Laboratories that run single cells through flow cytometers need a cell strainer: a small sterile sieve, used once, that removes clumps over 40 µm by gravity alone. A technician wearing gloves lifts it from its sealed pack, sets it on a tube and pours or pipettes the sample through. Fingers must stay off every surface that the sample touches.

The same strainer must also hang in a well plate, stand in a dish, plug into our reducing funnel for narrow tubes, and stack on another strainer so that a coarser one can sit above a finer one. The 40 µm grade is blue by custom.

It is thrown away after one sample, so it must be cheap. We need 1,000,000 a year. The maker is a clean-room plastics moulder whose tools open in one straight line, without slides. There is no hand assembly, and no adhesive may reach the sample.

| Item | Target or limit |
|---|---|
| 50 mL conical tube | neck bore 27 to 28 mm; 31 to 32 mm over the thread |
| Reducing funnel | straight, deep socket, 26.5 mm bore; stays on when lifted |
| Six-well plate | well 35 mm wide, 17 mm deep; strainer hangs clear of the floor |
| Dish | drain gap of 1 mm or more; unloaded filter clear of the floor |
| Stack | any angle; parts at 2 to 8 N; filters never touch |
| Filtering area | 300 mm² or more |
| Portion held | 6 mL, draining without an air lock |
| Loads | 10 N from a pestle on the filter; 3 N from a hand anywhere on it, on a tube |
| Pack pocket | 50 x 45 x 25 mm |
| Mass | 4 g or less |
| Exposure | 2 to 40 °C; buffers, media, 70% ethanol; gamma rays, 25 to 40 kGy |

**Design reasoning**

**What five resting places demand**

The tube, funnel, well, dish and second strainer all act on the same few diameters. The cup must pass a 27 mm bore yet grip a 26.5 mm socket. Anything outside the tube must clear a 32 mm thread and still enter a 35 mm well, which leaves 1.5 mm a side for wall, grip and clearance.

Liquid weighs little: 6 mL is 0.06 N. The real loads are the pestle's 10 N on the filter and 3 N from a hand. Air is the harder matter, because each drop that enters the tube must push air out.

**Design decisions**

1. **A solid cup with the filter as its floor.** Windows in the side would add area, but they would also wet the narrow gap through which the air leaves. The floor is enough alone: a 20.7 mm opening gives π × 10.35² = 337 mm². The bore widens from 22.0 mm above the filter's seat to 22.4 mm at the top, 15.5 mm above the filter, and holds about 5.9 mL. The last 0.1 mL of a portion stands in the collar, which has room for some 2 mL.

2. **Nylon cloth, with its edge buried in polypropylene.** Glue is ruled out, and polypropylene does not bond to nylon, so the hold must be mechanical. A separate clamping ring would mean a second moulding and a possible leak path. Instead, the frame is moulded round the cloth and melt freezes through the weave.
   - The 23.1 mm disc is covered for 1.2 mm from above and 0.8 mm from below.
   - The mould is about 1.6% larger than the cooled part and the disc may lie 0.1 mm off centre, so about 0.5 mm is sure to be held on both faces.
   - With 26% open weave and 15 MPa shear strength, that edge bears 0.5 × 0.26 × 15 = 2 N/mm. I estimate the pestle's pull at 0.7 N/mm.

3. **Four round ribs that do four jobs.** They run down the cup, stand 1.2 mm proud and continue 1.5 mm below it as feet. They are 2.4 mm wide at the flange: 1.8 mm ribs would barely root in the cup's wall, and a pestle could flatten their 0.5 mm soles at about 40 MPa. They centre the cup in a tube, grip the funnel, plug into a second strainer and carry the frame in a dish. Three feet on the same circle would put the tipping line 6.1 mm from the axis; four put it at 8.6 mm.

4. **A rib span between two neighbours.** The ribs measure 26.65 mm across at the flange and taper to 26.36 mm at the soles. They have at least 0.17 mm a side in a tube. In the funnel they start free and wedge over the last 7.4 mm, ending 0.13 mm tight on the diameter. Moulding scatter of 0.1 mm on the ribs still leaves some grip, but as much again in the socket would leave 0.07 mm of play. The buyer must give the socket's tolerance before the span is fixed.

5. **A rim stop on ribs.** A flat flange on a wet tube rim would close the air path. Four radial ribs under the flange, 0.6 mm wide and 1.2 mm high, land on the rim instead. Air rises between the cup's ribs, crosses the rim and leaves through an opening in the skirt.

6. **A skirt outside the thread.** In a 28 mm bore the cup's ribs alone would allow 0.68 mm of sideways shift toward a rib, and 0.93 mm between two. The skirt, 32.4 mm inside at its root, stops this at about 0.2 mm on a 32 mm thread. It is also a handhold away from the wet cup.
   - Its mouth flares to 33.4 mm to lead it over the thread.
   - Thirty-two shallow grip ribs bring it to 34.6 mm, 0.2 mm a side clear of the well.
   - Opposite the tab it is open over 68° at the top, and wider below.

7. **A tab and two lobes, not a full ring.** A ring wide enough to hang on the well would close it all round. Three supports leave air gaps between them. The lobes reach 21.2 mm from the axis, 3.7 mm past the well's edge. The tab reaches 25.8 mm and is 13.2 mm wide, for gloved fingers. With 3 N on its tip, the root sees 3 × 8.7 / 2.9 = 9 MPa, low for polypropylene.

8. **Held down by the tube's wall, not by weight.** That 3 N acts about 16 mm outside the nearest two rim stops, a moment of 48 N·mm. The strainer and its liquid resist with about 1 N·mm. The ribs reach 15.5 mm into the bore and take the rest as a side force of about 3 N. A flat sieve lying on the rim would tip off.

9. **A press fit for stacking.** Snap hooks would need undercuts, which would have to be stripped off a tool without slides, and a loose socket would drop the lower strainer. The collar has a band 2.4 mm high, 0.15 mm tight on another strainer's ribs. Band and ribs share a 0.5° taper, so the grip is even. I estimate 4.3 N at each rib; four ribs at a friction of 0.25 hold 4 × 4.3 × 0.25 = 4.3 N. The feet stop on a ledge, and air passes between the ribs.

**Moulding round a loose disc of cloth**

- **Frame:** medical polypropylene in a radiation-stabilised blue grade, injection moulded. At a million a year a multi-cavity tool pays. It parts at the flange's underside, and the upright faces have draft along the pull.
- **Holding the cloth:** a vacuum pad carries the disc, and the pin that forms the bore pinches it. The pad is 0.4 mm a side wider than the pin, so the pin's edge always lands on it. That gives the 20.7 mm opening above and 21.5 mm below.
- **Walls:** the cup is 0.9 to 1.0 mm thick, growing smoothly to 1.6 mm at the cloth. Through a rib it is 2.1 to 2.8 mm, which sets the cooling time. The collar is 1.4 mm at its gripping band.
- **Gate and ejectors:** the gate is on the flange's edge, away from cloth and grip. Ejectors push under the flange.
- **Filter:** discs die-cut from a slit roll. A plain circle needs no orientation.
- **Bought in:** woven, washed and heat-set nylon cloth with 40 µm openings, and polypropylene granules.

**From roll to sealed pack**

1. Cut the disc.
2. A robot lays it on the pad, within 0.1 mm of centre.
3. Close the mould, pinch the cloth and inject the frame round it.
4. Cool, then eject on the frame only.
5. Inspect by camera for holes, wrinkles and loose edges.
6. Seal in the pack and irradiate.

**Check against the brief**

The model below still lacks the springier collar, the tighter band, the freer air path and the steadier feet called for under the weak spots; its release must wait for them all.

| Target | Verdict |
|---|---|
| Tube | Met: 0.17 mm a side inside, 0.2 mm outside |
| Funnel stays on | To be tested; 0.13 mm tight, about 3.7 N estimated, but loose if ribs and socket are both 0.1 mm off the wrong way |
| Well | Met: feet 0.3 mm above the floor |
| Dish | Drain gap met, 1.5 mm. Cloth clearance to be tested: 1.6% slack sags 20.7 × √(0.375 × 0.016) = 1.6 mm, and the cloth starts 2.3 mm up |
| Stack | Any angle and separate filters met; 2 to 8 N missed by the loosest pairs, which have no grip, and by the tightest, about 10 N, and to be tested |
| Filtering area | Met: 337 mm² |
| 6 mL portion | Volume met: 5.9 mL in the cup, the rest in the collar. A full portion's 153 Pa breaks a water film, which holds 123 Pa at most; free draining not met if a new film forms once the level has fallen, and to be tested |
| 10 N pestle | Cloth edge to be tested. Feet met by calculation: a centred pestle puts 2.5 N on each sole flat, 1.1 mm across, about 2.6 MPa; pressed at the opening's edge beside one foot, it puts up to 10 × 10.35 / 12.1 = 8.6 N there, 8.6 / (π × 0.55²) = 9 MPa, low for polypropylene. Steadiness in a dish not met at the opening's edge midway between two feet, where a thin pestle tips the strainer |
| 3 N hand load on a tube | Met on the tab by calculation: 9 MPa at its root, and the strainer cannot tip off, though it rocks until the ribs meet the bore. To be tested on the skirt's free ends, as its flared mouth thins to 0.3 mm |
| Pack pocket | Met: 42.9 x 38.2 x 21.7 mm |
| Mass | Met: 3 g |
| Fingers off the sample | Met at the tab: 25.8 − 14.5 = 11.3 mm of it lies outside the collar |
| Cost and yearly volume | Not costed; cavities, cycle time and piece price have to be worked out |
| Temperature, liquids, gamma | Materials chosen for them; to be tested after irradiation |

**Weak spots, open until changed or agreed with the buyer**

- **Air lock.** A cup 25.2 mm across at its foot would leave gaps of only 0.52 mm in the funnel and in a lower strainer's collar. A continuous water film there could hold 2 × 0.072 / 0.00052 = 277 Pa, while 6 mL would give only about 137 Pa of head. The cup is therefore 23.9 mm across at its foot. Centred, it leaves 1.42 mm in the tightest tube and 1.17 mm in the funnel and the collar; the rim ribs leave 1.2 mm over the rim. The narrowest gap can hold 2 × 0.072 / 0.00117 = 123 Pa, and 6 mL stands 15.6 mm deep, which gives 153 Pa. The tighter band named below would still leave 1.08 mm in the collar, or 133 Pa. The head falls as the cup empties: below 12.5 mm of liquid, a new film could hold back what is left, about 4.7 mL. Polypropylene wets poorly, so I expect such a film to break, but this is the first thing to test, down to the last of the portion. The sum allows no such trust: one air passage must be kept out of the liquid's reach or made too wide for a film to span, and its place and size are still to be found.
- **Stack grip.** Scatter of 0.1 mm on the ribs and again on the band is large beside a 0.15 mm press, so some pairs may fall outside 2 to 8 N: the loosest would have 0.05 mm of play and drop the lower strainer, and the tightest would part at 4.3 × 0.35 / 0.15 = 10 N. The collar must be about half as stiff and its band at least 0.2 × (8 + 2) / (8 − 2) = 0.33 mm tight, so that scatter counts for less; both sizes have to be worked out and tried.
- **Dish.** The tab reaches far beyond the feet, so pressing it there tips the strainer. So does a thin pestle pressed within 1.8 mm of the opening's edge, midway between two feet, unless a hand steadies the frame. Six feet are needed, which would put the tipping line at 12.1 × cos 30° = 10.5 mm, just outside the opening, but the ribs' grip must then be reckoned anew. For the tab, the buyer must say whether a steadying hand will do.
- **Cloth.** A pipette tip can pierce it, and bleach attacks nylon. Whether a warning on the pack is enough is a question for the buyer.

design.py (build123d, millimetres) builds the pieces and their assembly, and ends with product, the parts list, where each made piece names the folder of its shop programs. Its other words: bodies: what moves as one, the first standing still; joins: how the copies of a body hold; order: each copy with the way it comes from, and how far; carries: the load of its use; yearly: how many are made in a year; spec: the ratings, loads, sizes and flows of such a product.

FILE: design.py
from math import acos, degrees, radians, sin, tan

from build123d import *


DRAFT = 0.5
EDGE_R = 0.25
LEAD_IN = 0.5

# Levels above the soles of the feet
FOOT_H = 1.5
SKIRT_Z = 3.5
FLANGE_Z = 16.7
FLANGE_T = 1.1
COLLAR_H = 3.9
LEDGE_Z = FLANGE_Z + FLANGE_T
TOP_Z = LEDGE_Z + COLLAR_H

# Cup, at its foot, and collar; a second strainer stands on the ledge between them
CUP_D, CUP_BORE, BORE_DRAFT = 23.9, 21.9, 1
COLLAR_D, COLLAR_MOUTH = 29, 27.3
LEDGE_R = 0.4
STACK_H, STACK_PRESS = 2.4, 0.15  # the collar's band grips a stacked strainer's ribs, tight on the diameter

# Flange; tab and lobes span the 35 well of a 6-well plate
FLANGE_D = 34.2
TAB_ANGLE, TAB_REACH, TAB_R, TAB_BLEND = 180, 25.8, 6.6, 8
LOBE_ANGLE, LOBE_REACH, LOBE_R, LOBE_BLEND = 120, 21.2, 5.7, 6

# Skirt; its angles count from the tab, each way
SKIRT_BORE = 32.4  # clears the 31 to 32 thread of a 50 mL conical tube
SKIRT_FLARE = 1.5  # height of its lead-in
SKIRT_END, SKIRT_LEAN = 146, 6
CORNER_ANGLE, CORNER_R = 132, 8.5
GRIP_PITCH, GRIP_R, GRIP_H = 9, 1.3, 0.2  # the grip ribs clear the 35 well
GRIP_LENGTHS = [7, 7.5, 8, 8.5, 9, 9.5, 10, 10, 10, 9.5, 8.5, 8, 7.5, 7.5, 7.5, 7.5]

# Spacer ribs, which end as the feet, and the vent ribs that rest on the tube's rim
SPACERS, SPACER_ANGLE, SPACER_D = 4, 45, 2.4  # their upper diameter
SOCKET_BORE, SOCKET_PRESS = 26.5, 0.15  # the reducing adapter's socket, and the ribs' grip that carries it
SPACER_SPAN = SOCKET_BORE + SOCKET_PRESS  # free in the 27 to 28 bore of a 50 mL conical tube
VENT_W = 0.6
VENT_H = 1.2  # air gap over the tube's rim

# Mesh; its edge is buried between a seat above and a lip below
MESH_D = 23.1
MESH_T = 0.08
MESH_Z = FOOT_H + 0.8
SEAT_BORE, SEAT_H = 20.7, 3  # the cup's wall thickens toward the mesh
LIP_BORE = 21.5


def lean(height, angle=DRAFT):
    return height * tan(radians(angle))


def make_filter_mesh():
    """Woven nylon cloth with 40 µm openings, 26% open."""
    with BuildPart() as mesh:
        with BuildSketch():
            Circle(MESH_D / 2)
        extrude(amount=MESH_T)
    return mesh.part


def ear(reach, radius, blend):
    """A round end that points along +x, blended into the flange on both sides."""
    centre, outer = reach - radius, FLANGE_D / 2 + blend
    angle = degrees(acos((outer**2 + centre**2 - (radius + blend) ** 2) / (2 * outer * centre)))
    left, right = (Vector(outer, 0).rotate(Axis.Z, side * angle) for side in (1, -1))
    with BuildSketch() as outline:
        Polygon((0, 0), right, (centre, 0), left, align=None)
        with Locations(left, right):
            Circle(blend, mode=Mode.SUBTRACT)
        with Locations((centre, 0)):
            Circle(radius)
    return outline.sketch


def grip_rib(length):
    """A round-ended rod that hangs from z = 0 and stands out of the skirt for that length."""
    tip = GRIP_R - lean(length)
    end = length + tip / 2
    with BuildPart() as rod:
        with BuildSketch(Plane.XZ):
            with BuildLine():
                Polyline((0, -end), (0, 0), (GRIP_R, 0), (tip, tip - end))
                RadiusArc((tip, tip - end), (0, -end), tip)
            make_face()
        revolve()
    return rod.part


def skirt():
    """The ribbed outer wall, open opposite the tab, where the air leaves."""
    r, depth = FLANGE_D / 2, FLANGE_Z - SKIRT_Z
    end = r * sin(radians(SKIRT_END - CORNER_ANGLE))
    with BuildPart() as wall:
        with BuildSketch(Plane.XY.offset(FLANGE_Z)):
            Circle(r)
        extrude(amount=-depth, taper=DRAFT)
        for i, length in enumerate(GRIP_LENGTHS):
            with Locations(Rot(Z=TAB_ANGLE + (i + 0.5) * GRIP_PITCH) * Pos(r + GRIP_H - GRIP_R, 0, FLANGE_Z)):
                add(grip_rib(length))
        with BuildSketch(Plane.XZ) as inside:
            root = (SKIRT_BORE / 2, FLANGE_Z)
            throat = (SKIRT_BORE / 2 + lean(depth - SKIRT_FLARE), SKIRT_Z + SKIRT_FLARE)
            Polygon((0, SKIRT_Z), (SKIRT_BORE / 2 + LEAD_IN, SKIRT_Z), throat, root, (0, FLANGE_Z), align=None)
            fillet(inside.vertices().sort_by_distance(root)[0], EDGE_R)
        revolve(mode=Mode.SUBTRACT)
        split(bisect_by=Plane.XZ)
        with BuildSketch(Plane.YZ.rotated((0, 0, TAB_ANGLE + CORNER_ANGLE))) as opening:
            corner = (end - lean(depth, SKIRT_LEAN), SKIRT_Z)
            Polygon((-r / 2, 0), (r, 0), (r, FLANGE_Z), (end, FLANGE_Z), corner, (-r / 2, SKIRT_Z), align=None)
            fillet(opening.vertices().sort_by_distance(corner)[0], CORNER_R)
        extrude(amount=FLANGE_D, mode=Mode.SUBTRACT)
        mirror(about=Plane.XZ)
    return wall.part


def bore():
    """The room above the mesh: seat, cup, ledge, and the collar with its gripping band and bell mouth."""
    seat = (CUP_BORE / 2 + lean(SEAT_H, BORE_DRAFT), MESH_Z + SEAT_H)
    brink = (CUP_BORE / 2 + lean(LEDGE_Z - MESH_Z, BORE_DRAFT), LEDGE_Z)
    band = (SPACER_SPAN - STACK_PRESS) / 2 - lean(FLANGE_Z)
    root, throat, mouth = (band, LEDGE_Z), (band + lean(STACK_H), LEDGE_Z + STACK_H), (COLLAR_MOUTH / 2, TOP_Z)
    with BuildPart() as room:
        with BuildSketch(Plane.XZ) as half:
            with BuildLine():
                Polyline(mouth, (0, TOP_Z), (0, MESH_Z), (SEAT_BORE / 2, MESH_Z), seat, brink, root)
                wall = Line(root, throat)
                TangentArc(throat, mouth, tangent=wall % 1)
            make_face()
            for corner, radius in ((seat, SEAT_H), (brink, LEDGE_R), (root, EDGE_R)):
                fillet(half.vertices().sort_by_distance(corner)[0], radius)
        revolve()
    return room.part


def make_frame():
    with BuildPart() as frame:
        # Flange with tab and lobes
        with BuildSketch(Plane.XY.offset(FLANGE_Z)):
            Circle(FLANGE_D / 2)
            add(ear(TAB_REACH, TAB_R, TAB_BLEND), rotation=TAB_ANGLE)
            for side in (1, -1):
                add(ear(LOBE_REACH, LOBE_R, LOBE_BLEND), rotation=TAB_ANGLE + side * LOBE_ANGLE)
        extrude(amount=FLANGE_T, taper=2 * DRAFT)
        fillet(frame.edges().group_by(Axis.Z)[-1], EDGE_R)
        # Collar
        with BuildSketch(Plane.XY.offset(TOP_Z)):
            Circle(COLLAR_D / 2)
        extrude(amount=-COLLAR_H, taper=-DRAFT)
        fillet(frame.faces().filter_by(Plane.XY).sort_by(Axis.Z)[1].inner_wires()[0].edges(), EDGE_R)
        # Cup
        with BuildSketch(Plane.XY.offset(FOOT_H)):
            Circle(CUP_D / 2)
        extrude(amount=FLANGE_Z - FOOT_H, taper=-DRAFT)
        fillet(frame.edges().group_by(Axis.Z)[0], LEAD_IN)
        fillet(frame.faces().filter_by(Plane.XY).sort_by(Axis.Z)[1].inner_wires()[0].edges(), EDGE_R)
        # Spacer ribs and feet
        with BuildSketch(Plane.XY.offset(FLANGE_Z)):
            with PolarLocations((SPACER_SPAN - SPACER_D) / 2, SPACERS, SPACER_ANGLE):
                Circle(SPACER_D / 2)
        extrude(amount=-FLANGE_Z, taper=DRAFT)
        fillet(frame.edges().group_by(Axis.Z)[0], LEAD_IN)
        # Vent ribs, in line with the spacer ribs, from the cup to the skirt
        with BuildSketch(Plane.XY.offset(FLANGE_Z)):
            with PolarLocations(CUP_D / 2, SPACERS, SPACER_ANGLE):
                Rectangle((SKIRT_BORE - CUP_D + VENT_W) / 2, VENT_W, align=(Align.MIN, Align.CENTER))
        extrude(amount=-VENT_H, taper=4 * DRAFT)
        add(skirt())
        # Bore above and below the mesh, and the seam that the mesh fills
        add(bore(), mode=Mode.SUBTRACT)
        fillet(frame.edges().group_by(Axis.Z)[-1], EDGE_R)
        with BuildSketch(Plane.XY.offset(MESH_Z)):
            Circle(LIP_BORE / 2)
        extrude(amount=-MESH_Z, taper=-BORE_DRAFT, mode=Mode.SUBTRACT)
        with Locations((0, 0, MESH_Z)):
            add(make_filter_mesh(), mode=Mode.SUBTRACT)
    return frame.part


if __name__ == "__main__":
    assembly = Compound(children=[
        Location((0, 0, 0)) * make_frame(),  # Frame-1
        Location((0, 0, MESH_Z)) * make_filter_mesh(),  # Filter mesh-1
    ])

TAB_GRIP = [TAB_R - TAB_REACH - 2, 0, LEDGE_Z]
SKIRT_GRIP = [0, -FLANGE_D / 2, FLANGE_Z - 5]
ENTRY = round(FLANGE_Z - VENT_H, 1)  # travel from the feet at the tube's rim to the vent ribs on it
SOCKET_H = round(SOCKET_PRESS / 2 / lean(1) - VENT_H, 1)  # travel over which the tapered ribs wedge in the adapter
WEIGHT, PUSH = 0.03, 1  # N: its own weight, and the hand's push on a stop
STACK_HOLD, SOCKET_HOLD = 4.3, 3.7  # N: friction of the four spacer ribs in a collar and in the adapter


def act(name, mate, curve, by, at=TAB_GRIP):
    """One move, while the rack or the other hand holds the mate."""
    return {"act": name, "mate": mate, "from": 0, "to": curve[-1][0], "grip": "Frame-1", "at": at, "hold": mate,
            "by": by, "curve": curve, "source": "worked"}


def lowered(travel):
    """A fit with play: it sinks by its weight until it meets the stop."""
    return [[0, -WEIGHT], [round(travel - 0.1, 1), -WEIGHT], [travel, PUSH]]


def pressed(travel, tight, hold, rise=LEAD_IN):
    """A fit that grips over the last part of its travel, up to the stop."""
    curve = [(0, -WEIGHT), (travel - tight, -WEIGHT), (travel - tight + rise, hold / 2), (travel - 0.1, hold), (travel, hold + PUSH)]
    return [[round(way, 1), force] for way, force in curve]


product = {
    "name": "40 µm cell strainer",
    "yearly": 1000000,
    "pieces": {
        "Frame": {"folder": "frame", "material": "PP medical", "finish": "#1c60ac plastic"},
        "Filter mesh": {"folder": "filter_mesh", "material": "fabric", "finish": "white fabric"},  # woven nylon monofilament
    },
    "bodies": {"strainer": ["Frame-1", "Filter mesh-1"]},
    "joins": [["Frame-1", "Filter mesh-1", "overmould"]],
    "order": [{"put": ["Filter mesh-1"]}, {"put": ["Frame-1"], "from": [0, 0, 1], "travel": TOP_Z}],  # the frame is moulded round the mesh, not put on
    "carries": [{"on": ["Filter mesh-1"], "newtons": 10}],  # a pestle that rubs tissue through
    "spec": {
        "size": [43, 38, TOP_Z],
        "grams": 3,
        "mates": [],  # a tube's neck, a well's bore, the adapter and the stack have their makers' own sizes
        "wetted": ["Frame-1", "Filter mesh-1"],
        "meets": ["water", "ethanol"],
        "range_c": [2, 40],
        "loads": [{"on": "Frame-1", "newtons": 3, "way": [0, 0, -1], "at": [0, (COLLAR_D + COLLAR_MOUTH) / 4, TOP_Z]}],
        "flows": [{"of": "water", "bar": 0.002, "in": [0, 0, TOP_Z - 1], "out": [0, 0, FOOT_H], "bore": SEAT_BORE}],
        "acts": [
            {"act": "seal peel", "mate": "blister lid", "from": 0, "to": 50, "hold": "blister tray", "by": ["adhesive"],
             "curve": [[0, 0], [3, 7], [8, 3], [44, 3], [48, 6], [50, 0]], "source": "usual for a peel lid"},  # estimated; the blister is not drawn
            act("lift", "blister tray", [[0, WEIGHT], [TOP_Z, WEIGHT]], ["weight"]),
            act("seat on tube", "tube 50", lowered(ENTRY), ["weight", "vent ribs on the rim"]),
            act("seat in adapter", "reducing adapter", pressed(ENTRY, SOCKET_H, SOCKET_HOLD, SOCKET_H / 2),
                ["spacer ribs in the socket", "vent ribs on the rim"]),
            act("hang in well", "6-well plate", lowered(FLANGE_Z), ["weight", "tab and lobes on the rim"]),
            act("stack", "second cell strainer", pressed(COLLAR_H, STACK_H, STACK_HOLD),
                ["spacer ribs in the collar", "feet on the ledge"], SKIRT_GRIP),
            act("unstack", "second cell strainer",
                [[0, 0], [0.1, STACK_HOLD], [STACK_H - LEAD_IN, STACK_HOLD / 2], [STACK_H, WEIGHT], [COLLAR_H, WEIGHT]],
                ["spacer ribs in the collar", "weight"], SKIRT_GRIP),
            act("lift off tube", "tube 50", [[0, 0], [0.2, 2 * WEIGHT], [1, WEIGHT], [ENTRY, WEIGHT]], ["weight", "wet film"]),
        ],
    },
}
